A regional flying club runs a teaching workshop with plain machines and wants to build and maintain a two-seat passenger multicopter. Members will use it for short demonstration flights from mown grass, in daylight and dry weather. One person flies from the front seat and the other rides behind. Both step in from the side.

The club keeps the aircraft in a shared hangar and takes it to other fields on a flat trailer, with the propellers off if need be. Two people push it about on the ground. One person changes the energy store between flights. The club already owns chargers for 89 V nominal batteries, so the aircraft must suit them.

A failure in the air must not bring it down. If any one rotor, motor or battery fails, the rest must hold the loaded aircraft up until it can land. The rear seat may be empty on some flights.

| Need | Target or limit |
|---|---|
| Aircraft built per year | 10 |
| Payload | 120 kg, as two people of 60 kg |
| Empty mass | 240 kg |
| Power drawn in hover, full payload | 72 kW at most |
| Hover time, full payload | 20 min |
| Battery voltage | 89 V nominal |
| After loss of any one rotor, motor or battery | holds full weight |
| Parked, propellers on, in any position | 5.7 x 3.6 m, 2.0 m high |
| On the trailer, propellers off | 4.6 x 2.55 m |
| Ground clearance under the cabin | 250 mm |
| Level landing at full payload | 2 g |
| Heaviest item lifted to change the energy store | 25 kg |

**Design reasoning**

**Lift inside a hangar bay**

The brief gives 240 kg empty and 120 kg of people, so I start from 360 kg, or 3,530 N in hover. Power falls as disc area grows, but the bay is 5.7 x 3.6 m and the cabin takes about 0.8 m of its width.

Four large rotors are the simplest layout. Beside the cabin each could be (3.6 - 0.82) / 2 = 1.39 m across, which gives 6.1 m² in all, and the loss of one leaves a corner with no lift. Sixteen small rotors side by side cover a failure, but two rows of eight 1,150 mm discs at 1,320 mm pitch are 10.4 m long. I choose eight coaxial pairs of 1,150 mm, four pairs a side. That is 8.3 m² of disc, and every corner keeps a working rotor after a failure. The lower rotor works in the upper one's wash and lifts less: I estimate 255 N against 450 N at 3,600 rpm. Eight pairs then lift 8 x 705 = 5,640 N, or 575 kgf.

Tips clear each other by 170 mm along a row. The rows stand 1,040 mm from the centre line, so in plan the discs pass 57 mm outside the widest skin. Over the pods the width is 2,294 mm, which suits the trailer.

**Sixteen drives, all alike**

I estimate that a rotor needs 14 N m on average at 3,050 rpm in hover, at the 412 kg worked out below, and an upper one 21 N m at 3,600 rpm. A 132 mm outrunner rated at 16 N m, with a 23 N m peak, drives it directly. A geared motor could be smaller, but would add sixteen gearboxes to look after. At 50 rpm/V the motor would run to 4,450 rpm unloaded on 89 V, so there is voltage in hand at top speed, though less with the packs nearly empty.

Two 6003 bearings sit against shoulders that face opposite ways. An upright motor's thrust seats the bearing at its foot and a hanging motor's seats the one next to its bell, so one build serves both. The nut clamps the inner rings through a spacer, which keeps its force off the balls. Base, bell, shaft and spinner are turned, and then milled where needed. The propellers are bought in two hands, moulded to order in carbon laminate over a foam core, as this workshop lacks the moulds and the skills. The hub is solid laminate, because its four screws would crush foam. I estimate 0.40 kg each. Routed from beech they would weigh 0.55 kg, or 2.4 kg more for the sixteen.

Two split aluminium clamps grip the frame tube at each pod and carry a motor plate above and below. The controller hangs on a heat sink behind each plate, in a printed nylon pod.

**Carrying the lift to the cabin**

Cross tubes over the cabin would need several joints to it. Instead, four diagonal arms run from one hub to two long tubes, so four M10 bolts hold the whole frame to the mast. All six tubes are 76 x 2 mm carbon, and the two long ones are bought ported.

Two pairs load each arm with 1,410 N, less about 150 N for their own drives. At the end of the root sleeve the lever is 1.36 m, so the moment is about 1,710 N m. Over a section modulus of 8,380 mm³ that is 204 MPa, which the tube's maker must confirm for the lay-up. Cast nodes join arms to long tubes. At this volume investment casting suits their curved, hollow shape, which would be slow to mill.

The mast stands behind the rear seat at x = 370, while the lift acts at x = 0. With all rotors at full thrust the moment is 5,640 N x 0.37 m = 2,090 N m. The 100 x 60 x 4 mm box is weakest at its rear cable port, where the modulus is about 23,900 mm³ and the stress 87 MPa. 6061-T6 yields at about 240 MPa, but pitch control adds to the moment and the port's edge concentrates the stress. The worst case and the fatigue life must still be worked out, and the port given a doubler if they fall short. Steel sleeves let the cross bolts clamp without crushing the hollow.

Below, two 4 mm aluminium keels carry the seats, console, nose wheel and main gear, so the skin takes no seat or landing load directly. The skin is formed ABS in two halves, with acrylic glazing. The right side window is the door and spans both seats. Formed sheet needs only simple moulds for ten cabins a year. It is heavier than laminate, by too much as the check below shows.

**Energy in liftable pieces**

Twenty-four lithium-polymer cells in series give 89 V. Two packs would weigh over 45 kg each, so I use four of 56 Ah. A pack is 22 kg of cells and about 23 kg with its case. It slides from behind onto a guide pin and a blind-mate plug, and a gate shuts it in. The packs lie in the tail, where they balance the occupants.

Each pack feeds one rotor on every arm, two upper and two lower, in opposite places. Its loss removes 1,410 N evenly and leaves 4,230 N, or 431 kgf.

Thirty-two 7 mm leads rise inside the mast in eight columns and four rows. The columns take 56.7 mm and the M10 sleeves leave 58 mm, which settles the bolt spacing. The leads spread in the hub and run through arms, nodes and long tubes to the pods. Commands go by optical fibre, which does not pick up interference from the motor leads. The key or the guarded stop button opens all four contactors. But one broken wire there would also open them in flight, so each needs its own supply and circuit, and the single flight computer needs a standby with its own supply and fibres.

**Wheels on grass**

One bent steel tube forms both main legs and acts as the spring. A castor under the nose lets two people steer by pushing. The main wheels take about three quarters of a level landing.

**Building and servicing**

Keels, mast, saddles and main gear come first, then bulkhead, switchgear, rack and cockpit. The shells close round them and are glazed. The rotor frame is built apart, with its cables pulled through before the drives go on, and is lowered onto the mast. Propellers go on last. Taking off the top and lower cowls opens the way to the packs.

**Check against the brief**

My piece estimates add up to about 271 kg, and the cables to 21 kg more. The loaded aircraft is therefore about 412 kg, and I use that figure below.

- Volume, 10 a year: the processes suit it. Not costed.
- Payload, 120 kg: met in lift, 575 kgf against 412 kg. Seats and frame still need a load test.
- Empty rear seat: met. Its 60 kg sits about 10 mm ahead of the middle of the lift, so the balance moves by only a few millimetres.
- Pushing by two people: to be tested on grass. The wheels have no brakes, so a pair of chocks for each main wheel comes with the aircraft and goes in whenever it is parked.
- Empty mass, 240 kg: missed, at about 292 kg. Formed plastic and steel cause much of this. The skin must become bought-in laminate, and a weight budget must find the rest of the 52 kg.
- Hover power, 72 kW: missed. Lifting 412 kg takes 3,050 rpm, and 16 x 14 N m x 319 rad/s = 71.5 kW at the shafts, before electrical losses. At 360 kg it would be 71.5 x (360 / 412)^1.5 = 58 kW.
- Hover time, 20 min: missed. The packs hold 4 x 89 V x 56 Ah = 19.9 kWh, which is under 17 min with no losses and no reserve. Enough cells for 20 min would be about 26 kg a pack, over the lifting limit. Even at 58 kW the packs last only 20.6 min on the same terms, so I ask the club: would shorter flights do?
- Voltage: met, 24 x 3.7 = 89 V nominal. I still have to ask the club whether its chargers stop at 24 x 4.2 = 100.8 V and fit the packs' sockets.
- One failure: the lift is enough on paper, 431 kgf against 412 kg with a pack out, but the margin is under 5 %, too little to steer with. At 360 kg it would be 20 %. The motors then run above their continuous rating, so the pilot must land at once. Control and heating are to be tested.
- Parked size: met, 5,110 x 3,230 mm and 1,790 mm high.
- Trailer size: met, 4,174 x 2,294 mm.
- Ground clearance: met, about 290 mm unloaded. At rest the bow gives by perhaps 15 mm.
- Landing at 2 g: missed as drawn. Each main wheel takes 412 x 9.81 x 2 x 0.75 / 2 = 3,030 N. At a lever of 0.80 m, over the 3,820 mm³ left at the peg hole, the bow sees about 635 MPa. Hardened 42CrMo4 yields at about 900 MPa, but the hole at least doubles the stress at its edge, which is too much. The peg must move to the front or rear of the tube, where bending is least, and the rest of the leg needs a drop test.
- Heaviest lift: about 23 kg against 25 kg, so met if the maker confirms 22 kg for the cells. One person can change the packs, but must undo 22 cowl screws and 8 gate screws, which is slow between flights. Quarter-turn fasteners must replace the cowl screws.

The lower blades turn about 1.4 m above the ground, beside the door. Nobody may board or leave until the contactors are open and the rotors have stopped. A switch on the door latch must block starting and, only on the ground, brake the rotors. A rope barrier on posts comes with the aircraft and stands 30 m out from it before the key is turned, so that no bystander walks into the blades.

Open points, not yet in the model that follows:

- Before any flight: contactor circuits, standby computer, door switch, chocks, rope barrier, the bow's new peg, the mast's worst case and fatigue life, and the load and drop tests.
- Before a pilot is aboard: the tests of control and heating with a pack out, on a tether and with ballast in the front seat.
- Before a passenger flies: the lower mass, and the same tests with ballast for two.
- Before release: the pushing test on grass, the cowl fasteners, the pack's confirmed weight, and the club's answers on flight time and chargers.

design.py (build123d, millimetres) builds the pieces and their assembly, and ends with product, the parts list, where each made piece names the folder of its shop programs. Its other words: bodies: what moves as one, the first standing still; joins: how the copies of a body hold; joints: a tree, each at 0 in the pose drawn; stops: copies that meet at the end of a range; loops: pins that close a linkage; cables: drawn only; order: each copy with the way it comes from, and how far; show: about six seconds of the product at work; carries: the load of its use; yearly: how many are made in a year; spec: the ratings, loads, sizes and flows of such a product; drives: what moves each axis; tools: tool points with their payload; balances: it walks, flies, swims or balances. Part 1 of 4:

FILE: design.py
"""A two-seat multicopter with sixteen rotors. The nose is at -x, the left side at -y."""
import math
from bisect import bisect
from collections import defaultdict
from functools import cache

from build123d import *


SIDES, HANDS, ENDS = (-1, 1), ("Left", "Right"), ("Front", "Rear")
ON_BASE = (Align.CENTER, Align.CENTER, Align.MIN)
UNDER_TOP = (Align.CENTER, Align.CENTER, Align.MAX)
CLEAR = {3: 3.4, 4: 4.5, 5: 5.5, 6: 6.6, 8: 8.5, 10: 10.5}  # clearance holes for screws
BOND = 0.2  # glue line, or paint gap between lapped skins


# ---------------------------------------------------------------- Sketches that many pieces use
def outline(corners, grow=0):
    """A face through corners (u, v) or (u, v, radius), listed anticlockwise, grown all round."""
    points, arcs = [Vector(c[0], c[1]) for c in corners], []
    for k, corner in enumerate(corners):
        come, go = (points[k] - points[k - 1]).normalized(), (points[(k + 1) % len(points)] - points[k]).normalized()
        turn = math.atan2(come.cross(go).Z, come.dot(go))
        out = Vector(come.Y + go.Y, -come.X - go.X).normalized()
        tip = points[k] + out * (grow / math.cos(turn / 2))
        radius = max(corner[2] + grow * math.copysign(1, turn), 0) if any(corner[2:]) else 0
        leg, sag = radius * abs(math.tan(turn / 2)), math.copysign(radius / math.cos(turn / 2) - radius, turn)
        arcs.append((tip - come * leg, tip - out * sag, tip + go * leg))
    edges = []
    for before, arc in zip([arcs[-1], *arcs], arcs):
        if (arc[0] - before[2]).length > 1e-6:
            edges.append(Edge.make_line(before[2], arc[0]))
        if (arc[0] - arc[2]).length > 1e-6:
            edges.append(Edge.make_three_point_arc(*arc))
    return Face(Wire(edges))


def half_section(corners):
    """The section (r, z) of a round piece."""
    return Plane.XZ * outline(corners)


def folded(line, t, radius=None):
    """The section of a folded sheet that lies to the left of a line of points."""
    radius, points = radius or t, [Vector(p) for p in line]
    ways = [(b - a).normalized() for a, b in zip(points, points[1:])]
    near, far = [], []
    for point, come, go in zip(points, [ways[0], *ways], [*ways, ways[-1]]):
        turn, across = come.cross(go).Z, point + Vector(-come.Y - go.Y, come.X + go.X) * (t / (1 + come.dot(go)))
        near.append((point.X, point.Y, (radius + t * (turn > 0)) * (come != go)))
        far.append((across.X, across.Y, (radius + t * (turn < 0)) * (come != go)))
    return outline(near + far[::-1])


def windows(inner, outer, count, spoke, corner, start=0):
    """The openings between the spokes of a wheel."""
    with BuildSketch() as openings:
        Circle(outer)
        Circle(inner, mode=Mode.SUBTRACT)
        with PolarLocations(outer / 2, count, start):
            Rectangle(outer + 4, spoke, mode=Mode.SUBTRACT)
        fillet(openings.vertices(), corner)
    return openings.sketch


def kidneys(radius, width, count, arc, start=0):
    """Curved slots, evenly spaced round a circle."""
    slot = lambda middle: SlotArc(Edge.make_circle(radius, start_angle=middle - arc / 2, end_angle=middle + arc / 2), width, mode=Mode.PRIVATE)
    with BuildSketch() as slots:
        add([slot(start + 360 * k / count) for k in range(count)])
    return slots.sketch


def polar(radius, angle):
    return radius * math.cos(math.radians(angle)), radius * math.sin(math.radians(angle))


def corners_of(u, v):
    return [(a * u, b * v) for a in SIDES for b in SIDES]


def rectangle(width, height):
    return [(a * width / 2, b * height / 2) for a, b in ((-1, -1), (1, -1), (1, 1), (-1, 1))]


def facing(point, way):
    """A place whose z points a given way."""
    return Plane(point, z_dir=way).location


# ---------------------------------------------------------------- Standard parts
CAP_HEAD = {3: 5.5, 4: 7, 5: 8.5, 6: 10, 8: 13, 10: 16}
BUTTON_HEAD = {4: (7.6, 2.2), 5: (9.5, 2.75), 6: (10.5, 3.3)}
LOCK_NUT = {5: (8, 4.7, 6.2), 6: (10, 5.2, 7), 8: (13, 6.8, 9.2), 10: (16, 8.4, 11.4), 16: (24, 14.8, 19.6)}
CLINCH_D, WASHER_T = 8.7, {4: 0.8, 6: 1.6}  # the shank of an M6 clinch nut; washers go under what bears on plywood or nylon
BEARING_BORE, BEARING_D, BEARING_W, BEARING_SEAT = 17, 35, 10, 34.98  # 6003, in an N7 seat
FIBRE_PEGS, BULLET_D = [(-6.75, -3.8), (6.75, -3.8)], 6.3  # Versatile Link ports; 6 mm bullet sockets


def make_cap_screw(d, length):
    with BuildPart() as screw:
        Cylinder(CAP_HEAD[d] / 2, d, align=ON_BASE)
        Cylinder(d / 2, length, align=UNDER_TOP)
        with BuildSketch(Plane.XY.offset(d)):
            RegularPolygon(0.4 * d, 6, major_radius=False)
        extrude(amount=-d / 2, mode=Mode.SUBTRACT)
    return screw.part


def make_button_screw(d, length, head=None):
    across, high = head or BUTTON_HEAD[d]
    with BuildPart() as screw:
        revolve(half_section([(0, -length), (d / 2, -length), (d / 2, 0), (across / 2, 0), (across / 2, 0.3 * high), (0.55 * d, high), (0, high)]), Axis.Z)
        with BuildSketch(Plane.XY.offset(high)):
            RegularPolygon(0.3 * d, 6, major_radius=False)
        extrude(amount=-0.6 * high, mode=Mode.SUBTRACT)
    return screw.part


def make_nut(d, sizes=None):
    flats, hexagon, high = sizes or LOCK_NUT[d]
    with BuildPart() as nut:
        with BuildSketch():
            RegularPolygon(flats / 2, 6, major_radius=False)
        extrude(amount=hexagon)
        Cylinder(0.47 * flats, high, align=ON_BASE)
        Hole(d / 2)
    return nut.part


def make_ring(outer, inner, length):
    """A washer, bearing ring, sleeve or sawn tube that stands on z = 0."""
    with BuildPart() as ring:
        with BuildSketch():
            Circle(outer / 2)
            if inner:
                Circle(inner / 2, mode=Mode.SUBTRACT)
        extrude(amount=length)
    return ring.part


def make_clinch_nut():
    with BuildPart() as nut:
        revolve(half_section([(3, -0.9), (CLINCH_D / 2, -0.9), (CLINCH_D / 2, 0), (5.5, 0), (5.5, 4), (3, 4)]), Axis.Z)
    return nut.part


def make_edging(width, height, radius, wall):
    """A rubber lining for an opening in a wall that lies under z = 0."""
    with BuildPart() as edging:
        for grow, z, length in ((2.5, 0, 1.5), (0, -wall, wall), (0.7, -wall - 1.5, 1.5)):
            extrude(Plane.XY.offset(z) * outline([(x, y, radius) for x, y in rectangle(width, height)], grow), length, (0, 0, 1))
        extrude(outline([(x, y, radius) for x, y in rectangle(width, height)], -1.5), 10, both=True, mode=Mode.SUBTRACT)
    return edging.part


def make_outer_ring():
    r, w = BEARING_D / 2, BEARING_W
    with BuildPart() as ring:
        revolve(half_section([(11.45, 0.3), (15, 0.3), (15, 0), (r, 0), (r, w), (15, w), (15, w - 0.3), (11.45, w - 0.3)]), Axis.Z)
    return ring.part


def make_board(size, holes, fibre=None, sockets=()):
    """A bare circuit board with M3 holes, and those for the pegs of a fibre pair and for bullet sockets."""
    with BuildPart() as board:
        with BuildSketch():
            RectangleRounded(*size, 4)
            for places, d in ((holes, 3.2), ([Vector(fibre) + Vector(peg) for peg in FIBRE_PEGS] if fibre else (), 2.4), (sockets, BULLET_D)):
                if places:
                    with Locations(places):
                        Circle(d / 2, mode=Mode.SUBTRACT)
        extrude(amount=BOARD_T)
    return board.part


# ---------------------------------------------------------------- Rotor drive; z = 0 is the axis of the frame tube
TUBE_D, TUBE_WALL = 76, 2
TAP_DEPTH = 20
CLAMP_GAP = 0.5  # each clamp half stops this far short of the middle
CLAMP_X, CLAMP_W, CLAMP_H, CLAMP_T, CLAMP_BOLT_Y = 58, 106, 70, 12, 45
PLATE_D, PLATE_T, POD_SCREW_Y = 166, 4, 77
MOTOR_Z = CLAMP_H + PLATE_T
MOTOR_HOLES = [polar(32, 45 + 90 * k) for k in range(4)]  # 4 x M6 on a 64 circle
SINK_L, SINK_W, SINK_T, SINK_SEAT, PAD_T, BOARD_T = 96, 66, 12, 5.5, 0.5, 1.6
SINK_SLOTS, SINK_SLOT_W, SINK_SLOT_DEEP = (-34, -10, 0, 10, 34), 6.5, 8
CONTROLLER, CONTROLLER_HOLES = (98, 128), corners_of(43, 27)
CONTROLLER_Z = CLAMP_H - SINK_T - PAD_T
PHASE_PADS, SENSOR_PORT = [(x, -54) for x in (-14, 0, 14)], (28, -46)  # on the controller board
POWER_PADS, FIBRE_PORT = [(-11, 55), (11, 55)], (33, 53)
# The motor
BASE_R, FLOOR_T, SKIRT_R, SKIRT_Z, SHOULDER_R, SEAT_R, TOWER_R, TOWER_Z, RELIEF_R, BOSS_Z = 64, 3, 62, 11, 45, 42, 20.5, 53, 15.5, 15
STATOR_Z, STATOR_R, TEETH, POLES, END_TURNS = (17, 40), 59.5, 36, 42, 4
KEY_AT, KEY_D = polar(43.2, 45), 5
VENT_R = (SHOULDER_R + SKIRT_R) / 2
BEARINGS_Z = (8, 44)
BAND_R, BAND_BORE_R, MAGNET_R, BAND_Z = 66, 63, 60, (14, 45)
WEB_Z, HUB_R, HUB_Z, BELL_HOLE_Z, BELL_HOLES = (BEARINGS_Z[1] + BEARING_W, 57), 24, 72, 49, 12
SHAFT_BORE, SHAFT_END, SHAFT_PRESS, SPIGOT_D, SPIGOT_H = 10, 1.5, 0.06, 21.9, 8
RING_SPACER = (22, 17.5, BEARINGS_Z[1] - BEARINGS_Z[0] - BEARING_W)  # between the inner rings: the nut clamps through it, not through the balls
PROP_HOLES = [(18, 0), (0, 18), (-18, 0), (0, -18)]  # 4 x M6 on a 36 circle
PROP_T, PROP_BORE = 30, 22
PROP_Z = MOTOR_Z + HUB_Z + PROP_T / 2
# Radius, chord, thickness, pitch angle, and how far the section has turned from hub into aerofoil
BLADE = [(0, 62, 32, 0, 0), (32, 61, 31.5, 0, 0), (80, 66, 22, 13, 0.55), (145, 86, 13, 16, 1), (225, 92, 10, 14, 1), (335, 78, 7.5, 10.5, 1), (450, 56, 5.5, 8, 1), (530, 38, 4, 7, 1), (575, 20, 3, 6.5, 1)]
SPINNER, SPINNER_SEAT = [(28, 0), (28, 4), (19, 16, 40), (2.5, 31, 3), (0, 31)], 4
POD_R, POD_MOUTH_R, POD_H, POD_WALL, POD_LUG = 107, 75, 97, 2, 3


def clamp_section(bore, width, height, corner=2):
    """Half of a clamp for a tube that runs along x."""
    with BuildSketch(Plane.YZ) as section:
        add(outline([(-width / 2, CLAMP_GAP), (width / 2, CLAMP_GAP), (width / 2, height, corner), (-width / 2, height, corner)]))
        Circle(bore / 2, mode=Mode.SUBTRACT)
    return section.sketch


def make_motor_clamp():
    """A long screw passes one side into the other half; the other side is tapped from both ends."""
    with BuildPart() as clamp:
        extrude(clamp_section(TUBE_D, CLAMP_W, CLAMP_H), CLAMP_T / 2, both=True)
        with BuildSketch(Plane.YZ):
            with Locations((0, (TUBE_D / 2 + CLAMP_H) / 2)):
                RectangleRounded(72, 20, 6.5)
        extrude(amount=CLAMP_T, both=True, mode=Mode.SUBTRACT)
        with Locations((0, CLAMP_BOLT_Y, CLAMP_H)):
            Hole(CLEAR[6] / 2)
        with Locations((0, -CLAMP_BOLT_Y, CLAMP_H), facing((0, -CLAMP_BOLT_Y, CLAMP_GAP), (0, 0, -1))):
            Hole(3, TAP_DEPTH)
    return clamp.part


def make_motor_plate():
    with BuildPart() as plate:
        with BuildSketch():
            Circle(PLATE_D / 2)
            Circle(20, mode=Mode.SUBTRACT)
            with Locations((0, -VENT_R), (0, VENT_R)):
                SlotOverall(72, 26, mode=Mode.SUBTRACT)  # cooling air, and the phase leads
            with Locations(MOTOR_HOLES + corners_of(CLAMP_X, CLAMP_BOLT_Y)):
                Circle(CLEAR[6] / 2, mode=Mode.SUBTRACT)
            with Locations((0, -POD_SCREW_Y), (0, POD_SCREW_Y)):
                Circle(2, mode=Mode.SUBTRACT)
        extrude(amount=PLATE_T)
    return plate.part


def make_heat_sink():
    with BuildPart() as sink:
        with BuildSketch():
            RectangleRounded(SINK_L, SINK_W, 3)
        extrude(amount=SINK_T)
        with Locations([(x, 0, SINK_T) for x in SINK_SLOTS]):
            Box(SINK_SLOT_W, SINK_W, SINK_SLOT_DEEP, align=UNDER_TOP, mode=Mode.SUBTRACT)
        with Locations(Plane.XY.reverse()):
            with Locations(MOTOR_HOLES):
                CounterBoreHole(CLEAR[6] / 2, 5.5, SINK_T - SINK_SEAT)
            with Locations(CONTROLLER_HOLES):
                Hole(1.5)
    return sink.part


def make_thermal_pad():
    with BuildPart() as pad:
        with BuildSketch():
            RectangleRounded(SINK_L, SINK_W, 3)
            with Locations(CONTROLLER_HOLES):
                Circle(CLEAR[3] / 2, mode=Mode.SUBTRACT)
        extrude(amount=PAD_T)
    return pad.part


def make_controller():
    return make_board(CONTROLLER, CONTROLLER_HOLES, FIBRE_PORT, PHASE_PADS)


def make_motor_base():
    seat, low, high = BEARING_SEAT / 2, BEARINGS_Z[0] + BEARING_W, BEARINGS_Z[1]  # seats for two 6003 bearings
    with BuildPart() as base:
        revolve(half_section([(seat, 0.5), (seat + 0.5, 0), (BASE_R - 0.5, 0), (BASE_R, 0.5), (BASE_R, SKIRT_Z), (SKIRT_R, SKIRT_Z), (SKIRT_R, FLOOR_T), (SHOULDER_R, FLOOR_T),
                              (SHOULDER_R, STATOR_Z[0]), (SEAT_R, STATOR_Z[0]), (SEAT_R, STATOR_Z[1] - 0.5), (SEAT_R - 0.5, STATOR_Z[1]), (TOWER_R, STATOR_Z[1]), (TOWER_R, TOWER_Z),
                              (seat + 0.5, TOWER_Z), (seat, TOWER_Z - 0.5), (seat, high), (RELIEF_R, high), (RELIEF_R, low), (seat, low)]), Axis.Z)
        extrude(Plane.XY.offset(BOSS_Z) * windows(TOWER_R + 0.5, SEAT_R - 3, 4, 3, 6.5, 45), TOWER_Z, (0, 0, 1), mode=Mode.SUBTRACT)
        extrude(kidneys(30, 16, 4, 34), BOSS_Z, (0, 0, 1), mode=Mode.SUBTRACT)
        extrude(kidneys(VENT_R, 13, 8, 26), FLOOR_T, (0, 0, 1), mode=Mode.SUBTRACT)
        with Locations((*KEY_AT, STATOR_Z[0])):
            Cylinder(KEY_D / 2, TOWER_Z, align=ON_BASE, mode=Mode.SUBTRACT)
        with Locations(MOTOR_HOLES):
            Cylinder(3, BOSS_Z - 1.2, align=ON_BASE, mode=Mode.SUBTRACT)
    return base.part


def make_stator():
    with BuildPart() as stator:
        with BuildSketch(Plane.XY.offset(STATOR_Z[0])):
            Circle(SHOULDER_R + 1)
            with PolarLocations(STATOR_R - 7.5, TEETH):
                Rectangle(14.6, 8)
            Circle(SEAT_R + 0.02, mode=Mode.SUBTRACT)
            with Locations(KEY_AT):
                Circle(KEY_D / 2 - 0.1)
        extrude(amount=STATOR_Z[1] - STATOR_Z[0])
        with BuildSketch(Plane.XY.offset(STATOR_Z[0] - END_TURNS)):
            with PolarLocations(STATOR_R - 7.5, TEETH):
                Rectangle(10, 7)
        extrude(amount=STATOR_Z[1] - STATOR_Z[0] + 2 * END_TURNS)
    return stator.part


def make_magnet_band():
    with BuildPart() as band:
        with BuildSketch(Plane.XY.offset(BAND_Z[0])):
            Circle(BAND_R)
            Circle(BAND_BORE_R, mode=Mode.SUBTRACT)
        extrude(amount=BAND_Z[1] - BAND_Z[0])
        with BuildSketch(Plane.XY.offset(STATOR_Z[0])):
            with PolarLocations(MAGNET_R + 2, POLES):
                Rectangle(4, 7.5)
        extrude(amount=STATOR_Z[1] - STATOR_Z[0])
    return band.part


def make_bell():
    bore, spigot, lip = BEARING_BORE / 2, BAND_BORE_R - 0.02, BAND_Z[1] - 4
    with BuildPart() as bell:
        revolve(half_section([(bore, WEB_Z[0]), (MAGNET_R - 3, WEB_Z[0]), (MAGNET_R, WEB_Z[0] - 3), (MAGNET_R, lip), (spigot - 0.5, lip), (spigot, lip + 0.5), (spigot, BAND_Z[1]), (BAND_R, BAND_Z[1]),
                              (BAND_R, WEB_Z[1] - 4), (BAND_R - 4, WEB_Z[1]), (HUB_R, WEB_Z[1]), (HUB_R, HUB_Z - 0.5), (HUB_R - 0.5, HUB_Z), (bore + 0.5, HUB_Z), (bore, HUB_Z - 0.5)]), Axis.Z)
        with BuildSketch(Plane.XY.offset(WEB_Z[0])):  # relief, so that the bell bears on the inner ring only
            Circle(HUB_R - 1.5)
            Circle(11, mode=Mode.SUBTRACT)
        extrude(amount=0.8, mode=Mode.SUBTRACT)
        extrude(Plane.XY.offset(WEB_Z[0]) * windows(HUB_R + 5, MAGNET_R - 5, 6, 9, 5.5), HUB_Z, (0, 0, 1), mode=Mode.SUBTRACT)
        with Locations([(x, y, HUB_Z) for x, y in PROP_HOLES]):
            Hole(3)
        with Locations([facing((*polar(BAND_R, 360 * k / BELL_HOLES), BELL_HOLE_Z), (*polar(1, 360 * k / BELL_HOLES), 0)) for k in range(BELL_HOLES)]):
            Hole(2, 8)
    return bell.part


def make_motor_shaft():
    r, press, head, top = BEARING_BORE / 2, (BEARING_BORE + SHAFT_PRESS) / 2, SPIGOT_D / 2, HUB_Z + SPIGOT_H
    with BuildPart() as shaft:  # M17 x 1 at its foot, for a KM3 nut
        revolve(half_section([(SHAFT_BORE / 2, SHAFT_END), (r - 0.7, SHAFT_END), (r, SHAFT_END + 0.7), (r, WEB_Z[0] + 0.5), (press, WEB_Z[0] + 1), (press, HUB_Z), (head, HUB_Z),
                              (head, top - 0.7), (head - 0.7, top), (SHAFT_BORE / 2, top)]), Axis.Z)
    return shaft.part


def make_shaft_nut():
    with BuildPart() as nut:
        revolve(half_section([(8.5, 0), (11.4, 0), (14, 1.5), (14, 5), (8.5, 5)]), Axis.Z)
        with PolarLocations(14, 4):
            Box(4, 4, 10, mode=Mode.SUBTRACT)
    return nut.part


def blade_section(x, chord, thick, pitch, foil, hand):
    """A section of the propeller at x. hand is 1 if it turns anticlockwise, seen from above."""
    lead, points = hand * math.copysign(1, x), []
    for k in range(24):
        c, s = polar(1, 15 * k)
        u = math.copysign(abs(c) ** (0.6 + 0.4 * foil), c) * chord / 2
        v = math.copysign(abs(s) ** (0.6 + 0.2 * foil), s) * thick / 2 * (1 + 0.35 * foil * lead * c) + 0.03 * foil * chord * (s * s - 0.6)
        points.append(Vector(x, round(u, 6), round(v, 6)).rotate(Axis.X, lead * pitch))
    return Face(Wire([Edge.make_spline(half, parameters=list(range(13))) for half in (points[:13], points[12:] + points[:1])]))


def make_propeller(hand):
    rows = [(-row[0], *row[1:]) for row in BLADE[:0:-1]] + BLADE
    with BuildPart() as propeller:
        loft([blade_section(*row, hand) for row in rows])
        Box(3 * BLADE[-1][0], 200, PROP_T, mode=Mode.INTERSECT)
        Hole(PROP_BORE / 2)
        with Locations(PROP_HOLES):
            Hole(CLEAR[6] / 2)
    return propeller.part


def make_spinner():
    with BuildPart() as spinner:
        revolve(half_section([(0, -5), (SPIGOT_D / 2 - 0.7, -5), (SPIGOT_D / 2, -4.3), (SPIGOT_D / 2, 0), *SPINNER]), Axis.Z)
        with Locations([(x, y, SPINNER_SEAT) for x, y in PROP_HOLES]):
            Hole(CLEAR[6] / 2)
            Cylinder(5.5, 30, align=ON_BASE, mode=Mode.SUBTRACT)
    return spinner.part


def barrel(inset):
    with BuildSketch(Plane.XZ) as section:
        with BuildLine():
            side = ThreePointArc((POD_MOUTH_R - 1.2 * inset, -POD_H), (POD_R - inset, 0), (POD_MOUTH_R - 1.2 * inset, POD_H))
            Polyline(side @ 1, (0, POD_H), (0, -POD_H), side @ 0)
        make_face()
    return section.sketch


def make_pod_half(at_end):
    """The half at +y. At the end of a tube, only the side toward +x is open."""
    with BuildPart() as lugs:
        with Locations(facing((0, POD_SCREW_Y, MOTOR_Z), (0, 0, 1)), facing((0, POD_SCREW_Y, -MOTOR_Z), (0, 0, -1))):
            Cylinder(7, 30, align=ON_BASE)
        with Locations((0, POD_SCREW_Y + 7, MOTOR_Z + POD_LUG), (0, POD_SCREW_Y + 7, -MOTOR_Z - POD_LUG)):
            Box(14, 14, 2 * POD_LUG)
        revolve(barrel(1), Axis.Z, mode=Mode.INTERSECT)
    with BuildPart() as pod:
        revolve(barrel(0), Axis.Z)
        revolve(barrel(POD_WALL), Axis.Z, mode=Mode.SUBTRACT)
        add(lugs.part)
        split(bisect_by=Plane.XZ.offset(-0.1), keep=Keep.BOTTOM)
        with BuildSketch(Plane.YZ):
            Circle(TUBE_D / 2 + 0.5)
        extrude(amount=POD_R, both=not at_end, mode=Mode.SUBTRACT)
        with Locations([facing((0, POD_SCREW_Y, way * POD_H), (0, 0, way)) for way in SIDES]):
            CounterBoreHole(CLEAR[4] / 2, 4.75, POD_H - MOTOR_Z - POD_LUG, 30)
    return pod.part


# ---------------------------------------------------------------- Rotor frame
FRAME_Z, ROW_Y, POD_X, TUBE_END, PORT_D = 1570, 1040, (-1980, -660, 660, 1980), 2050, 30
BLADE_ANGLES = [(0, 85), (0, 0), (32, 20), (-68, 64), (75, 0), (0, 70), (-10, 35), (39, 0)]
NODE_X, NODE_SPAN, NODE_BORE, NODE_D, SOCKET, PASSAGE_D = 1400, (-130, 50), TUBE_D + 0.3, 82.5, (124, 205), 66
ARM_ANGLE, ARM_REACH = math.degrees(math.atan2(ROW_Y, NODE_X)), math.hypot(ROW_Y, NODE_X)
SLOT_X, SLOT = NODE_X - 51, (100, 44)  # where the cables leave a node for the long tube
SLEEVE_D, SLEEVE_WALL, SLEEVE_SPAN = 82, 2.8, (120, 320)
HUB_JAWS, HUB_CLAMP_W, HUB_CLAMP_H, HUB_JAW_T, HUB_WALL, HUB_BOLT_Y = (150, 300), 116, 50, 16, 4, 49.5
HUB_CLAMP_R, JAW_X = sum(HUB_JAWS) / 2, (HUB_JAWS[1] - HUB_JAWS[0]) / 2
HUB_T, HUB_CORNERS, HUB_WAIST = 4, [(313, 110, 20), (220, 244, 20)], (0, 170, 300)
ARMS = [ARM_ANGLE, 180 - ARM_ANGLE, 180 + ARM_ANGLE, -ARM_ANGLE]
HUB_BOLTS = [tuple(Vector(r, y).rotate(Axis.Z, a))[:2] for a in ARMS for r in HUB_JAWS for y in (-HUB_BOLT_Y, HUB_BOLT_Y)]
GPS_X, AERIAL_X, LOOM_X, LOOM_HOLE = -290, -72, 235, 30
GROMMETS_X, GROMMET_D = (GPS_X + 32, AERIAL_X + 24), 10
MAST_X, MAST_L, MAST_W, MAST_WALL, MAST_R, MAST_Z = 370, 100, 60, 4, 5, (552, FRAME_Z - HUB_CLAMP_H)
MAST_FRONT, MAST_BACK, MAST_BOLTS_X = MAST_X - MAST_L / 2, MAST_X + MAST_L / 2, (MAST_X - 36, MAST_X + 36)
CHEEK_T, CHEEK_FOOT_Z, CHEEK_NOSE_X, CHEEK_SCREWS_X = 12, 1434, 170, (184, 242, 300)
CHEEK_Y, CHEEK_BOLTS = (MAST_W + CHEEK_T) / 2, [(x, z) for x in MAST_BOLTS_X for z in (1454, 1500)]


def make_long_tube():
    with BuildPart() as tube:
        with BuildSketch(Plane.YZ):
            Circle(TUBE_D / 2)
            Circle(TUBE_D / 2 - TUBE_WALL, mode=Mode.SUBTRACT)
        extrude(amount=TUBE_END, both=True)
        with BuildSketch(Plane.XZ):
            with Locations([(x, 0) for x in POD_X]):
                Circle(PORT_D / 2)
        extrude(amount=TUBE_D, both=True, mode=Mode.SUBTRACT)
        with BuildSketch(Plane.XZ):
            with Locations((-SLOT_X, 0), (SLOT_X, 0)):
                SlotOverall(*SLOT)
        extrude(amount=TUBE_D, mode=Mode.SUBTRACT)
    return tube.part


def node_branch():
    """The plane across a node's branch; its z points along the arm to the hub."""
    return Plane((0, 0, 0), x_dir=(0, 0, 1), z_dir=(*polar(-1, ARM_ANGLE), 0))


def node_cores():
    """The bore for the long tube, and the socket and cable way for the arm."""
    bore = NODE_BORE / 2
    with BuildPart() as through:
        Cylinder(bore, 400, rotation=(0, 90, 0))
    with BuildPart(node_branch()) as branch:
        Cylinder(PASSAGE_D / 2, SOCKET[0], align=ON_BASE)
        with Locations((0, 0, SOCKET[0])):
            Cylinder(bore, 150, align=ON_BASE)
    return through.part, branch.part


def make_node():
    r, neck, branch = NODE_D / 2, PASSAGE_D / 2 + 4, node_branch()
    with BuildPart() as node:
        revolve(branch.location * half_section([(0, 0), (neck, 0), (neck, SOCKET[0] - 20, 20), (r, SOCKET[0] - 4, 20), (r, SOCKET[1]), (0, SOCKET[1])]), Axis(branch.origin, branch.z_dir))
        with BuildSketch(Plane.YZ.offset(NODE_SPAN[0])):
            Circle(r)
        extrude(amount=NODE_SPAN[1] - NODE_SPAN[0])
        fillet(node.edges(Select.NEW), 1.5)
        for core in node_cores():
            add(core, mode=Mode.SUBTRACT)
    return node.part


def make_arm():
    return make_ring(TUBE_D, TUBE_D - 2 * TUBE_WALL, ARM_REACH - SOCKET[0] - SLEEVE_SPAN[0])


def make_root_sleeve():
    return make_ring(SLEEVE_D, SLEEVE_D - 2 * SLEEVE_WALL, SLEEVE_SPAN[1] - SLEEVE_SPAN[0])


def make_hub_clamp():
    """Two jaws and the walls between them, which hand an arm's 1750 N m on to the hub plates."""
    with BuildPart() as clamp:
        extrude(clamp_section(SLEEVE_D, HUB_CLAMP_W, HUB_CLAMP_H, 0), JAW_X + HUB_JAW_T / 2, both=True)
        with BuildSketch():
            RectangleRounded(2 * JAW_X - HUB_JAW_T, HUB_CLAMP_W - 2 * HUB_WALL, 8.5)
            with Locations(corners_of(JAW_X, HUB_BOLT_Y)):
                Circle(CLEAR[8] / 2)
        extrude(amount=HUB_CLAMP_H, mode=Mode.SUBTRACT)
    return clamp.part


def make_hub_plate():
    upper = [*HUB_CORNERS, HUB_WAIST, *((-x, y, r) for x, y, r in HUB_CORNERS[::-1])]
    with BuildPart() as plate:
        with BuildSketch():
            add(outline(upper + [(x, -y, r) for x, y, r in upper[::-1]]))
            with Locations(HUB_BOLTS):
                Circle(CLEAR[8] / 2, mode=Mode.SUBTRACT)
            with Locations([(x, side * CHEEK_Y) for x in CHEEK_SCREWS_X for side in SIDES] + [(GPS_X, 0), (AERIAL_X, 0)]):
                Circle(CLEAR[6] / 2, mode=Mode.SUBTRACT)
            with Locations((LOOM_X, 0)):
                SlotOverall(2 * LOOM_HOLE, LOOM_HOLE, mode=Mode.SUBTRACT)
            with Locations([(x, 0) for x in GROMMETS_X]):
                Circle(GROMMET_D / 2, mode=Mode.SUBTRACT)  # aerial leads
            with Locations([polar(HUB_CLAMP_R, a) for a in ARMS]):
                Circle(40, mode=Mode.SUBTRACT)  # lightening holes
        extrude(amount=HUB_T)
    return plate.part


def cheek_outline(grow=0):
    top = FRAME_Z + HUB_CLAMP_H
    return outline([(MAST_FRONT, CHEEK_FOOT_Z, 4), (MAST_BACK + 32, CHEEK_FOOT_Z, 4), (MAST_BACK - 30, top - 24, 20), (MAST_FRONT + 6, top, 20),
                    (CHEEK_NOSE_X, top, 4), (CHEEK_NOSE_X, MAST_Z[1], 4), (MAST_FRONT, MAST_Z[1], 6.5)], grow)


def make_cheek():
    with BuildPart() as cheek:
        with BuildSketch(Plane.XZ):
            add(cheek_outline())
            with Locations(CHEEK_BOLTS):
                Circle(CLEAR[10] / 2, mode=Mode.SUBTRACT)
            with Locations((CHEEK_SCREWS_X[1], FRAME_Z)):
                RectangleRounded(112, 44, 16, mode=Mode.SUBTRACT)
        extrude(amount=CHEEK_T / 2, both=True)
        with Locations([facing((x, 0, FRAME_Z + way * HUB_CLAMP_H), (0, 0, way)) for x in CHEEK_SCREWS_X for way in SIDES]):
            Hole(3, TAP_DEPTH)
    return cheek.part


def make_mast_cap():
    """Between the cheeks, it keeps rain and fingers out of the mast's mouth"""
    with BuildPart() as cap:
        extrude(Plane.XZ * cheek_outline(), (MAST_W - BOND) / 2, both=True)
        extrude(Plane.XZ * cheek_outline(-2), MAST_W / 2 - 2, both=True, mode=Mode.SUBTRACT)
        with Locations((HUB_CORNERS[0][0] + 0.5, 0, MAST_Z[1] + 3)):
            Box(200, 200, 200, align=(Align.MIN, Align.CENTER, Align.MIN), mode=Mode.INTERSECT)
    return cap.part


def make_arm_bush():
    """It lines the mouth of an arm, where the leads go in."""
    bore = TUBE_D / 2 - TUBE_WALL
    with BuildPart() as bush:
        revolve(half_section([(bore - 1.5, -2), (TUBE_D / 2, -2), (TUBE_D / 2, 0), (bore + 0.2, 0), (bore + 0.2, 10), (bore - 1.5, 10)]), Axis.Z)
    return bush.part


def make_grommet():
    r = GROMMET_D / 2
    with BuildPart() as grommet:
        revolve(half_section([(3, -2), (r - 0.5, -2), (r + 0.7, 0), (r, 0), (r, HUB_T), (r + 2, HUB_T), (r + 2, HUB_T + 1.5, 1), (3, HUB_T + 1.5)]), Axis.Z)
    return grommet.part


def make_tube_grommet():
    """It lines a port of a long tube, whose axis is x."""
    r, wall = TUBE_D / 2, TUBE_D / 2 - TUBE_WALL
    with BuildPart() as grommet:
        for grow, inner, outer in ((2.5, r, r + 1.5), (0, wall, r), (0.7, wall - 1.5, wall)):
            add(Plane.YZ.offset(-PORT_D) * make_ring(2 * outer, 2 * inner, 2 * PORT_D) & make_ring(PORT_D + 2 * grow, PORT_D - 3, TUBE_D))
    return grommet.part


def make_gps_aerial():
    with BuildPart() as aerial:
        revolve(half_section([(3, 0), (14, 0), (14, 22), (24, 26), (24, 50, 10), (0, 56), (0, 14), (3, 14)]), Axis.Z)
    return aerial.part


def make_whip_aerial():
    with BuildPart() as aerial:
        revolve(half_section([(3, 0), (13, 0), (13, 8), (6, 24), (4, 166, 3), (0, 166), (0, 14), (3, 14)]), Axis.Z)
    return aerial.part


# ---------------------------------------------------------------- Cabin skin
# x, half width, keel, crown, height of the widest line
SKIN = [(-1880, 0, 552, 552, 552), (-1850, 62, 495, 638, 552), (-1700, 162, 414, 824, 554), (-1400, 276, 342, 1064, 592), (-900, 370, 297, 1306, 735),
        (-450, 402, 308, 1420, 835), (0, 405, 374, 1444, 895), (450, 368, 470, 1408, 935), (800, 284, 622, 1318, 975), (1165, 145, 868, 1188, 1028)]
NOSE_X, TAIL_X = SKIN[0][0], SKIN[-1][0]
FULLNESS = 0.03  # how far the sections stand outside an ellipse at their shoulders
SHELL_WALL, PANEL_WALL = 4.5, 3
OVER = -BOND - PANEL_WALL  # depth of the outer face of whatever laps over the shells
LINING = SHELL_WALL + BOND  # depth of whatever is bonded inside them
SHELL_Y, STRIP_Y, ROOF_STRIP_L = 32, 50, 162  # the shells stop short of the middle and strips join them
# Outlines seen from the side: x, z, corner radius
DOOR = [(-1450, 535, 52), (-950, 482, 3200), (-400, 510, 2200), (190, 672, 130), (300, 1000, 1000), (288, 1378, 130), (-130, 1340, 2400), (-700, 1175, 1900), (-1180, 850, 1200)]
DOOR_LAP, PANE_GAP, RIM_W = 14, 5, 46
SCREEN_Z, SCREEN_END, SCREEN_LEAN, SCREEN_LAP = 570, (150, 1400), 25, 15
SCREEN = [(-2000, SCREEN_Z), (-1500, SCREEN_Z, 170), (-1290, 830, 900), (-760, 1215, 1900), (-150, 1385, 2200), (*SCREEN_END, 30),
          tuple(Vector(SCREEN_END) + Vector(polar(200, 90 + SCREEN_LEAN)))[:2], (-2000, 1600)]
LENS_X, LENS_Z, LENS_LAP = -1690, (490, SCREEN_Z - 1), 12
LAMPS_X, LAMP_Z, LAMP_D, LAMP_L, LAMP_DEEP = (-1830, -1755), 531, 40, 18, 4
COWL_X, COWL_LAP, SEAM_AT, SEAM_SLOPE, SEAM_LENGTH, SEAM_GAP = 300, 40, (477, 985), 7, 700, 0.5
COWL = [(COWL_X, 200), (1400, 200), (1400, 1600), (SEAM_AT[0], 1600), (SEAM_AT[0], 940, 300), (350, 700, 300), (COWL_X, 570, 100)]
SEAM = Pos(SEAM_AT[0], SEAM_AT[1]) * Rot(0, 0, SEAM_SLOPE)  # x runs along the lower edge of the top cowl
STRAP = [(46, -26), (650, -26), (650, 30), (46, 30)]
LEG_NOTCH = [(200, 486), (402, 486, 30), (402, 552, 30), (200, 552)]
GILL_AT, GILL_STEP, GILLS, GILL, GILL_LEAN = (800, 748), (52, 27), 4, (100, 24), 120
INTAKE, INTAKE_Y = [(352, 1010, 14), (338, 810, 14), (437, 1010, 14)], 325
SCOOP = [(650, 1236, 7, 6), (735, 1212, 33, 24), (812, 1190, 52, 34)]  # x, z, half height, how far it stands out
SCOOP_VENT, VENT_D = (785, 1197), 25
LOUVRE_X, LOUVRE_PITCH, LOUVRES, LOUVRE_H, LOUVRE_HALF = 860, 52, 5, 13, 0.33
TAIL_CAP_L = 26
SEAM_SCREWS = [tuple((SEAM * Pos(u, 15)).position)[:2] for u in range(140, 641, 124)]
TOP_SCREWS, SIDE_SCREWS = [(492, 1300), (492, 1160), (498, 1020)], [(492, 955), (436, 820), (345, 630)]
CASTOR_X, CASTOR_HOLE = -1420, 32
HINGES_AT, HINGE_OFF, DOOR_SWING, LATCH_AT, LATCH_D = [(-536, 1224), (-171, 1325)], 22, 60, (-603, 472), 16


def fair(knots, values):
    """A natural cubic spline through the values."""
    n, h = len(knots), [b - a for a, b in zip(knots, knots[1:])]
    bend = [0.0] * n
    for _ in range(60):
        for i in range(1, n - 1):
            turn = (values[i + 1] - values[i]) / h[i] - (values[i] - values[i - 1]) / h[i - 1]
            bend[i] = (6 * turn - h[i - 1] * bend[i - 1] - h[i] * bend[i + 1]) / (2 * (h[i - 1] + h[i]))

    def curve(s):
        i = min(max(bisect(knots, s) - 1, 0), n - 2)
        b = (s - knots[i]) / h[i]
        a = 1 - b
        return a * values[i] + b * values[i + 1] + ((a ** 3 - a) * bend[i] + (b ** 3 - b) * bend[i + 1]) * h[i] ** 2 / 6
    return curve


SKIN_LINES = [fair([math.sqrt(row[0] - NOSE_X) for row in SKIN], [row[k] for row in SKIN]) for k in range(1, 5)]


def skin(s, t):
    """A point of the skin. s: the root of the distance from the nose; t: radians from the keel toward the right side."""
    half, keel, crown, waist = (line(s) for line in SKIN_LINES)
    full, rise, middle = 1 + FULLNESS * math.sin(2 * t) ** 2, -math.cos(t), (crown + keel) / 2
    return Vector(NOSE_X + s * s, half * full * math.sin(t), middle + (crown - middle) * full * rise + (waist - middle) * (1 - rise * rise))


def under(x, t, depth):
    """The point at station x that lies depth under the skin, and the outward normal there."""
    s = math.sqrt(max(x - NOSE_X - depth, 0.1))
    for _ in range(7):
        out = (skin(s, t + 0.001) - skin(s, t - 0.001)).cross(skin(s + 0.01, t) - skin(s - 0.01, t)).normalized()
        point = skin(s, t) - out * depth
        s += (x - point.X) / (2 * s)
    return Vector(x, point.Y, point.Z), out


@cache
def seat_on(x, z, side):
    """The place where the skin passes x, z on one side; its z points outward."""
    low, high, s = 0, math.pi, math.sqrt(x - NOSE_X)
    for _ in range(24):
        low, high = ((low + high) / 2, high) if skin(s, (low + high) / 2).Z < z else (low, (low + high) / 2)
    point, out = under(x, side * low, 0)
    return Plane(point, x_dir=Vector(1, 0, 0) - out * out.X, z_dir=out).location


def stations(depth):
    """Where the skin is lofted through: closer together toward the nose."""
    return [NOSE_X + depth + (0.5 + 1.2 * i) ** 2 for i in range(48)]


def ring_at(x, depth, side=0):
    """The section of the skin at x. It starts away from the side that is wanted."""
    return Wire([Edge.make_spline([under(x, math.pi * (k / 16 - side / 2), depth)[0] for k in range(32)], periodic=True, parameters=list(range(33)))])


@cache
def hull(depth, side=0):
    """The solid whose face lies depth under the skin."""
    return Solid.make_loft([ring_at(x, depth, side) for x in stations(depth)])


def nose(depth):
    return Solid.make_loft([ring_at(x, depth) for x in stations(depth)[:14]])


def nose_band(grow):
    """The room of the lens."""
    return side_cut(outline([(-2000, LENS_Z[0]), (LENS_X, LENS_Z[0]), (LENS_X, LENS_Z[1]), (-2000, LENS_Z[1])], grow))


def side_cut(view, y0=-500, y1=500):
    """A side view drawn out across the cabin."""
    return Solid.extrude(Plane.XZ.offset(-y0) * view, (0, y1 - y0, 0))


def panel(outer, inner, room, side=0):
    """The part of the skin between two depths that lies within a solid."""
    return (hull(outer, side) & room) - hull(inner, side)


def flank(outer, inner, view, side, start=0.1):
    return panel(outer, inner, side_cut(view, side * start, side * 500), side)


def drill_skin(points, sides, d):
    with Locations([seat_on(x, z, side) * Pos(0, 0, 10) for x, z in points for side in sides]):
        Hole(d / 2, 25)


def shell_view():
    with BuildSketch() as view:
        with Locations((-660, 870)):
            Rectangle(2500, 1250)
        add([outline(DOOR, -DOOR_LAP), outline(SCREEN, -SCREEN_LAP), outline(COWL, -COWL_LAP), outline(INTAKE)], mode=Mode.SUBTRACT)
        with Locations((LENS_X - LENS_LAP, LENS_Z[0] + LENS_LAP)):
            RectangleRounded(400, 160, 14, align=(Align.MAX, Align.MIN), mode=Mode.SUBTRACT)
    return view.sketch.faces().sort_by(SortBy.AREA)[-1]


def make_shell(side):
    with BuildPart() as shell:
        add(flank(0, SHELL_WALL, shell_view(), side, SHELL_Y))
        drill_skin(TOP_SCREWS + SIDE_SCREWS, [side], CLEAR[4])
        if side > 0:
            drill_skin([LATCH_AT], [side], LATCH_D + 0.2)
    return shell.part


def rim_view():
    return (outline(DOOR) - outline(DOOR, -RIM_W)).faces()[0]


def make_window_rim(side):
    with BuildPart() as rim:
        add(flank(OVER, -BOND, rim_view(), side))
    return rim.part


def pane_view():
    return outline(DOOR, -DOOR_LAP - PANE_GAP)


def make_pane(side):
    with BuildPart() as pane:
        add(flank(0, PANEL_WALL, pane_view(), side))
    return pane.part


def make_windscreen(side):
    with BuildPart() as screen:  # two halves, cemented along the middle, pass under the router
        add(flank(OVER, -BOND, outline(SCREEN), side, 0.08))
    return screen.part


def make_lens():
    with BuildPart() as lens:
        add((nose(OVER) & nose_band(0)) - nose(-BOND))
    return lens.part


def make_belly_strip():
    end, top = COWL_X - SEAM_GAP, LENS_Z[0] - SEAM_GAP
    with BuildPart() as strip:
        add(panel(OVER, -BOND, side_cut(outline([(-2000, 200), (end, 200), (end, top), (-2000, top)]), -STRIP_Y, STRIP_Y), 1))
        with Locations((CASTOR_X, 0, top)):
            Hole(CASTOR_HOLE / 2)
    return strip.part


def make_top_cowl():
    with BuildPart() as cowl:
        add(panel(OVER, -BOND, side_cut(SEAM * outline([(0, 0), (SEAM_LENGTH, 0), (SEAM_LENGTH, 500), (0, 500)]))))
        drill_skin(TOP_SCREWS + SEAM_SCREWS, SIDES, CLEAR[4])
        drill_skin([SCOOP_VENT], SIDES, VENT_D)
    return cowl.part


def make_roof_strip():
    """It joins the shells between the windscreen and the mast."""
    view = Pos(SCREEN_END) * Rot(0, 0, SCREEN_LEAN) * outline([(SEAM_GAP, -80), (ROOF_STRIP_L, -80), (ROOF_STRIP_L, 80), (SEAM_GAP, 80)])
    with BuildPart() as strip:
        add(panel(OVER, -BOND, side_cut(view, -STRIP_Y, STRIP_Y)))
    return strip.part


def side_cowl_view():
    with BuildSketch() as view:
        add(outline(COWL))
        add([SEAM * outline([(-200, 0), (1100, 0), (1100, 800), (-200, 800)], SEAM_GAP), outline(LEG_NOTCH), outline([(TAIL_X, 0), (1500, 0), (1500, 1600), (TAIL_X, 1600)])], mode=Mode.SUBTRACT)
        with Locations([Vector(GILL_AT) + Vector(GILL_STEP) * k for k in range(GILLS)]):
            SlotOverall(*GILL, rotation=GILL_LEAN, mode=Mode.SUBTRACT)
    return view.sketch.faces()[0]


def make_side_cowl(side):
    with BuildPart() as cowl:
        add(flank(OVER, -BOND, side_cowl_view(), side))
        drill_skin(SIDE_SCREWS, [side], CLEAR[4])
    return cowl.part


def make_seam_strap(side):
    """It is bonded inside a side cowl and takes the top cowl's screws"""
    with BuildPart() as strap:
        add(flank(0, PANEL_WALL, SEAM * outline(STRAP), side))
        drill_skin(SEAM_SCREWS, [side], CLEAR[4])
    return strap.part


def make_tail_cap():
    front = TAIL_X - TAIL_CAP_L
    with BuildPart() as cap:
        loft([Face(ring_at(x, -BOND / 2)) for x in (front, front + TAIL_CAP_L / 2, TAIL_X)], ruled=True)
        loft([Face(ring_at(x, 3)) for x in (front + 2, front + TAIL_CAP_L / 2, TAIL_X + 1)], ruled=True, mode=Mode.SUBTRACT)
        with BuildSketch(Plane.YZ.offset(front)):
            with Locations((0, SKIN[-1][4])):
                with GridLocations(0, 22, 1, 7):
                    SlotOverall(190, 4)  # cooling air leaves here
        extrude(amount=2, mode=Mode.SUBTRACT)
    return cap.part


def make_louvres():
    """The ribs under the tail, which also join the side cowls; their slits are left shut"""
    def section(x, high):
        arc = [under(x, LOUVRE_HALF * k / 3, OVER - BOND - 2 - high * (1 - (k / 3) ** 2))[0] for k in range(-3, 4)]
        closing = [arc[-1], under(x, LOUVRE_HALF, 5)[0], under(x, -LOUVRE_HALF, 5)[0], arc[0]]
        return Face(Wire([Edge.make_spline(arc, parameters=list(range(7))), *map(Edge.make_line, closing, closing[1:])]))
    rises = [(LOUVRE_X + LOUVRE_PITCH * (k + part), high) for k in range(LOUVRES) for part, high in ((0, 0), (0.85, LOUVRE_H))]
    with BuildPart() as louvres:
        loft([section(*rise) for rise in rises + [(LOUVRE_X + LOUVRE_PITCH * LOUVRES, 0)]], ruled=True)
        add(hull(OVER - BOND, 1), mode=Mode.SUBTRACT)
    return louvres.part


def make_scoop(side):
    def section(x, z, half, out, wall, shift):
        seat = Plane(seat_on(x, z, side))
        plane = Plane(seat.origin + Vector(shift, 0, 0), x_dir=seat.y_dir, z_dir=(1, 0, 0))
        return Face(Wire([Edge.make_ellipse(half - wall, out - wall, plane)]))
    with BuildPart() as scoop:
        loft([section(*row, 0, 0) for row in SCOOP])
        loft([section(*row, 3.5, shift) for row, shift in zip(SCOOP, (3, 0, 1))], mode=Mode.SUBTRACT)
        add(hull(OVER - BOND / 2, side), mode=Mode.SUBTRACT)
    return scoop.part


def make_intake(side):
    with BuildPart() as duct:
        add(flank(LINING, LINING + 2, outline(INTAKE, 11), side))
        add(hull(LINING + 1, side) & side_cut(outline(INTAKE, 2), side * INTAKE_Y, side * 500))
        add(side_cut(outline(INTAKE), side * (INTAKE_Y + 2), side * 500), mode=Mode.SUBTRACT)
        add(side_cut(outline(INTAKE, -10), 0, side * 500), mode=Mode.SUBTRACT)
    return duct.part


def lamp_places():
    return [seat_on(x, LAMP_Z, side) * Pos(0, 0, -LAMP_DEEP) for side in SIDES for x in LAMPS_X]


def make_lamp_holder():
    with BuildPart() as sockets:
        with Locations(lamp_places()):
            Cylinder(LAMP_D / 2 + 2.5, LAMP_L + 2, align=UNDER_TOP)
        add(nose(LINING + 1), mode=Mode.INTERSECT)
    with BuildPart() as holder:
        add((nose(LINING - BOND / 2) & nose_band(10)) - nose(LINING + 5))
        add(sockets.part)
        with Locations([place * Pos(0, 0, 5) for place in lamp_places()]):
            CounterBoreHole(6, LAMP_D / 2 + 0.15, LAMP_L + 5, LAMP_L + 10)
    return holder.part


def make_lamp():
    with BuildPart() as lamp:
        revolve(half_section([(0, -LAMP_L), (LAMP_D / 2, -LAMP_L), (LAMP_D / 2, 0, 2), (0, 1.5)]), Axis.Z)
    return lamp.part


def make_anchor_nut():
    with BuildPart() as nut:
        revolve(half_section([(2, 0), (3.5, 0), (10, 0.15), (10, 1), (3.5, 1), (3.5, 7), (2, 7)]), Axis.Z)
    return nut.part


# ---------------------------------------------------------------- Door hinges and latch
HINGE_L, KNUCKLE_L, KNUCKLE_R, LEAF_W, LEAF_Z, LEAF_HOLES = 60, 20, 6, 36, (-7, -3), [(-18, 23), (18, 23)]
LATCH_DEEP, CAM_T, CAM_REACH, SQUARE = 20.2, 3, 76, 7
# Two stays prop the open door. Each: x and z of its pin on the pane, and z of its pin on the shell
STAYS, STAY_DEEP, STAY_D, ROD_D, CLEVIS_W = [(-1130, 790, 476), (135, 1130, 600)], (42, 26), 12, 8, 22.5


def hinge_places():
    """x runs along the door's axis, y toward the door, z outward."""
    seats = [Plane(seat_on(x, z, 1)) for x, z in HINGES_AT]
    points = [seat.origin + seat.z_dir * HINGE_OFF for seat in seats]
    axis = (points[1] - points[0]).normalized()
    out = seats[0].z_dir + seats[1].z_dir
    return [Plane(point, x_dir=axis, z_dir=out - axis * out.dot(axis)).location for point in points]


def make_hinge_leaf(way):
    """way is 1 for the door's leaf, -1 for the pillar's."""
    with BuildPart() as leaf:
        with Locations((0, way * LEAF_W / 2, sum(LEAF_Z) / 2)):
            Box(HINGE_L, LEAF_W, LEAF_Z[1] - LEAF_Z[0])
        Cylinder(KNUCKLE_R, HINGE_L, rotation=(0, 90, 0))
        with Locations([(0, 0, 0)] if way < 0 else [(-KNUCKLE_L, 0, 0), (KNUCKLE_L, 0, 0)]):
            Cylinder(KNUCKLE_R + 3, KNUCKLE_L + 0.1, rotation=(0, 90, 0), mode=Mode.SUBTRACT)
        if way < 0:
            Cylinder(2.98, HINGE_L, rotation=(0, 90, 0))
        else:
            Cylinder(3, HINGE_L, rotation=(0, 90, 0), mode=Mode.SUBTRACT)
        with Locations([(x, way * y) for x, y in LEAF_HOLES]):
            Hole(CLEAR[4] / 2)
    return leaf.part


def make_hinge_pad(k, way):
    with BuildPart() as pad:
        with Locations(hinge_places()[k] * Pos(0, way * LEAF_HOLES[0][1], LEAF_Z[0])):
            Box(HINGE_L, 26, 35, align=UNDER_TOP)
            with Locations([(x, 0) for x, _ in LEAF_HOLES]):
                Hole(1.7, 40)
        add(hull(OVER - BOND if way > 0 else -BOND, 1), mode=Mode.SUBTRACT)
    return pad.part


def stay_pins(k):
    """A stay's pins on the shell and on the pane, in one plane across the door's axis; x runs along that axis, z into the cabin."""
    (x, z, foot_z), along = STAYS[k], Plane(hinge_places()[0]).x_dir

    def pin(x, z, depth):
        seat = Plane(seat_on(x, z, 1))
        return Plane(seat.origin - seat.z_dir * depth, x_dir=along, z_dir=along * seat.z_dir.dot(along) - seat.z_dir)
    head = pin(x, z, STAY_DEEP[1])
    for _ in range(8):
        foot = pin(x, foot_z, STAY_DEEP[0])
        x += (head.origin - foot.origin).dot(along)
    return foot.location, head.location


def stay_lengths(k):
    """Between the pins, with the door shut and open."""
    (foot, head), hinge = stay_pins(k), hinge_places()[0]
    return [((hinge * Rot(angle, 0, 0) * hinge.inverse() * head).position - foot.position).length for angle in (0, DOOR_SWING)]


def make_stay(k, outer):
    """The tube or the rod of a stay, from its eye along z. At full length the rod's collar meets the tube's neck."""
    shut, full = stay_lengths(k)
    r, rod, mouth = STAY_D / 2, ROD_D / 2, round(shut) - 25
    collar = full - mouth + 6
    with BuildPart() as half:
        if outer:
            revolve(half_section([(0, 0), (r - 0.2, 0), (r - 0.2, mouth), (rod + 0.04, mouth), (rod + 0.04, mouth - 6), (rod + 1, mouth - 6), (rod + 1, 12), (0, 12)]), Axis.Z)
        else:
            revolve(half_section([(0, 0), (rod, 0), (rod, collar), (rod + 0.96, collar), (rod + 0.96, collar + 8), (0, collar + 8)]), Axis.Z)
        Cylinder(7, STAY_D, rotation=(0, 90, 0))
        Cylinder(3.05, STAY_D, rotation=(0, 90, 0), mode=Mode.SUBTRACT)
    return half.part


def make_clevis(k, on_door):
    """It is bonded inside the shell or the pane."""
    with BuildPart() as clevis:
        pin = stay_pins(k)[on_door]
        extrude(pin * (Plane.YZ * outline([(-30, -60), (30, -60), (9, 10, 9), (-9, 10, 9)])), CLEVIS_W / 2, both=True)
        with Locations(pin * Pos(0, 0, 16 - STAY_DEEP[on_door])):
            Box(STAY_D + 0.5, 80, 50, align=ON_BASE, mode=Mode.SUBTRACT)
        with Locations(pin * Rot(0, 90, 0)):
            Hole(3.15)
        add(hull((PANEL_WALL if on_door else SHELL_WALL) + BOND / 2, 1), mode=Mode.INTERSECT)
    return clevis.part


def make_latch_body():
    with BuildPart() as body:
        revolve(half_section([(5, 0.2 - LATCH_DEEP), (LATCH_D / 2, 0.2 - LATCH_DEEP), (LATCH_D / 2, 0), (14, 0), (13, 3), (5, 3)]), Axis.Z)
        with Locations((-7, 7, 3)):
            Cylinder(2, 4, align=ON_BASE)  # it stops the handle at both ends of its quarter turn
    return body.part


def make_latch_handle():
    with BuildPart() as handle:
        with BuildSketch(Plane.XY.offset(3.1)):
            SlotOverall(64, 10)
        extrude(amount=10)
        with Locations((0, 0, -LATCH_DEEP)):
            Cylinder(4.97, LATCH_DEEP + 4, align=ON_BASE)
            Box(SQUARE, SQUARE, CAM_T - 0.1, align=UNDER_TOP)
        with Locations((0, 0, -LATCH_DEEP - CAM_T)):
            Cylinder(2.5, 12, align=ON_BASE, mode=Mode.SUBTRACT)
    return handle.part

def make_latch_cam():
    with BuildPart() as cam:
        with BuildSketch():
            add(outline([(-10, 10, 8), (-10, -CAM_REACH, 8), (10, -CAM_REACH, 8), (10, 10, 8)]))
            Rectangle(SQUARE + 0.2, SQUARE + 0.2, mode=Mode.SUBTRACT)
        extrude(amount=CAM_T)
        extrude(Plane.XZ.offset(20) * folded([(5, 0), (10 + CAM_T, 0), (10 + CAM_T, -22)], CAM_T), 30)  # a thumb tab opens the door from inside
    return cam.part


def make_keeper():
    """A hook inside the door's pane; the cam swings in between it and the sill"""
    lip = -LATCH_DEEP - CAM_T - 0.3
    with BuildPart() as keeper:
        hook = Plane.YZ * outline([(-112, 0), (-112, lip - 8, 4), (12 - CAM_REACH, lip - 8, 2), (12 - CAM_REACH, lip), (-CAM_REACH - 4, lip), (-CAM_REACH - 4, 0)])
        extrude(seat_on(*LATCH_AT, 1) * hook, 22, both=True)
        add(hull(PANEL_WALL + BOND, 1), mode=Mode.INTERSECT)
    return keeper.part


# ---------------------------------------------------------------- Keels, mast, bulkhead and floors
KEEL_T, KEEL_BEND, KEEL_FRONT, KEEL_TOP, FLANGE_Y, BOLT_Y = 4, 11, CASTOR_X - 40, 645, 72, 58
KEEL_OUT = MAST_W / 2 + KEEL_T
FLOORS, FLOOR_PLY = [(-1380, -240, 440), (-205, 185, 535)], 6  # from x, to x, underside
FLOOR_Z = [z + FLOOR_PLY for _, _, z in FLOORS]
SEATS_X, SEAT_BOLTS_X = (-245, 180), (-363, -17)
CONSOLE_BOLTS_X, STICK_X, STICK_FEET_X, FOOT_X, FOOT_Y, FOOT_T, FOOT_BOLTS_X = (-1362, -1190), -742, 71, -985, 135, 3, (-222, 20)
FLOOR_BOLTS_X = [[*CONSOLE_BOLTS_X, STICK_X - STICK_FEET_X, STICK_X + STICK_FEET_X, *(SEATS_X[0] + x for x in SEAT_BOLTS_X)], [SEATS_X[1] + x for x in SEAT_BOLTS_X]]
LOOM_HOLES_X, BEARERS_X = (-1336, STICK_X), (-1150, -800, -450)
KEEL_BOLTS = [(x, z) for x in MAST_BOLTS_X for z in (575, 625)]
BRACKETS_Z, BRACKET_BOLTS_Z = (773, 983, 1193), (-28, -88)
BULKHEAD_SCREWS_Z = (680, 830, 1040, 1330)
CRUSH_D, CRUSH_WALL = {8: 12, 10: 14}, 1.5  # the bolts through the mast clamp on steel sleeves, not on its hollow
MAST_BOLTS = {8: [(x, top + z) for top in BRACKETS_Z for x in MAST_BOLTS_X for z in BRACKET_BOLTS_Z], 10: KEEL_BOLTS + CHEEK_BOLTS}
POWER_PORT, PORTS_Z, REAR_PORT_Z, FRONT_PORT_Z = (64, 44, 10), (1058, 1268), 1220, 1477
NOSE_BLOCK_L, NOSE_BLOCK_Z = 72, (372, 424)
NOSE_BOLTS = [(CASTOR_X + x, sum(NOSE_BLOCK_Z) / 2) for x in (-25, 25)]
PANEL_SIZE, PANEL_T, PANEL_Y, PANEL_Z, PANEL_BOLTS = (180, 490), 2, 150, 1030, corners_of(78, 233)


def make_mast():
    with BuildPart() as mast:
        with BuildSketch(Plane.XY.offset(MAST_Z[0])):
            with Locations((MAST_X, 0)):
                RectangleRounded(MAST_L, MAST_W, MAST_R)
                RectangleRounded(MAST_L - 2 * MAST_WALL, MAST_W - 2 * MAST_WALL, MAST_R - MAST_WALL, mode=Mode.SUBTRACT)
        extrude(amount=MAST_Z[1] - MAST_Z[0])
        with BuildSketch(Plane.XZ):
            for d, bolts in MAST_BOLTS.items():
                with Locations(bolts):
                    Circle(CRUSH_D[d] / 2 + 0.1)
            with Locations([(MAST_X, z) for z in PORTS_Z]):
                RectangleRounded(*POWER_PORT)
        extrude(amount=MAST_W, both=True, mode=Mode.SUBTRACT)
        with Locations(facing((MAST_BACK, 0, REAR_PORT_Z), (1, 0, 0)), facing((MAST_FRONT, 0, FRONT_PORT_Z), (-1, 0, 0))):
            Hole(LOOM_HOLE / 2, MAST_WALL)
        with Locations([facing((MAST_FRONT, 0, z), (-1, 0, 0)) for z in BULKHEAD_SCREWS_Z]):
            Hole(2, MAST_WALL)
    return mast.part


def make_keel(side):
    belly = lambda x: round(under(x, 0, 8)[0].Z)
    (_, rise, low), (step, end, high), bend = *FLOORS, KEEL_BEND + KEEL_T
    lower = [(KEEL_FRONT, belly(KEEL_FRONT), 6), *((x, belly(x), 900) for x in (-1150, -850, -540, -230, 40)), (300, belly(300), 20), (340, MAST_Z[0], 10), (MAST_BACK, MAST_Z[0], 6)]
    upper = [(MAST_BACK, KEEL_TOP, 6), (300, KEEL_TOP, 30), (end + 14, high - bend, 6), (step - 4, high - bend), (rise + 10, low - bend, 10), (KEEL_FRONT, low - bend, 6)]
    with BuildPart() as keel:
        with BuildSketch(Plane.XZ.offset(-KEEL_OUT)):
            add(outline(lower + upper))
            for holes, d in ((KEEL_BOLTS, CLEAR[10]), (NOSE_BOLTS, CLEAR[8]), ([(x, 372) for x in range(-1150, -400, 120)], 54), ([(x, 462) for x in (-90, 30, 150)], 66)):
                with Locations(holes):
                    Circle(d / 2, mode=Mode.SUBTRACT)
        extrude(amount=KEEL_T)
        for (front, back, z), bolts in zip(FLOORS, FLOOR_BOLTS_X):
            extrude(Plane.YZ.offset(front) * folded([(FLANGE_Y, z), (MAST_W / 2, z), (MAST_W / 2, z - bend - 5)], KEEL_T, KEEL_BEND), back - front, (1, 0, 0))
            with Locations([(x, BOLT_Y, z) for x in bolts]):
                Hole(CLINCH_D / 2, KEEL_T)
        if side < 0:
            mirror(about=Plane.XZ, mode=Mode.REPLACE)
    return keel.part


def make_bulkhead():
    with BuildPart() as bulkhead:
        extrude(Face(ring_at(MAST_FRONT, LINING)), FLOOR_PLY, (-1, 0, 0))
        with BuildSketch(Plane.YZ.offset(MAST_FRONT)):
            with Locations((0, KEEL_TOP + 0.5)):
                Rectangle(2 * KEEL_OUT + 0.6, 300, align=(Align.CENTER, Align.MAX))
            with Locations([(0, z) for z in BULKHEAD_SCREWS_Z]):
                Circle(CLEAR[4] / 2)
            with Locations([(side * PANEL_Y + u, PANEL_Z + v) for side in SIDES for u, v in PANEL_BOLTS]):
                Circle(CLEAR[6] / 2)
        extrude(amount=-FLOOR_PLY, mode=Mode.SUBTRACT)
    return bulkhead.part
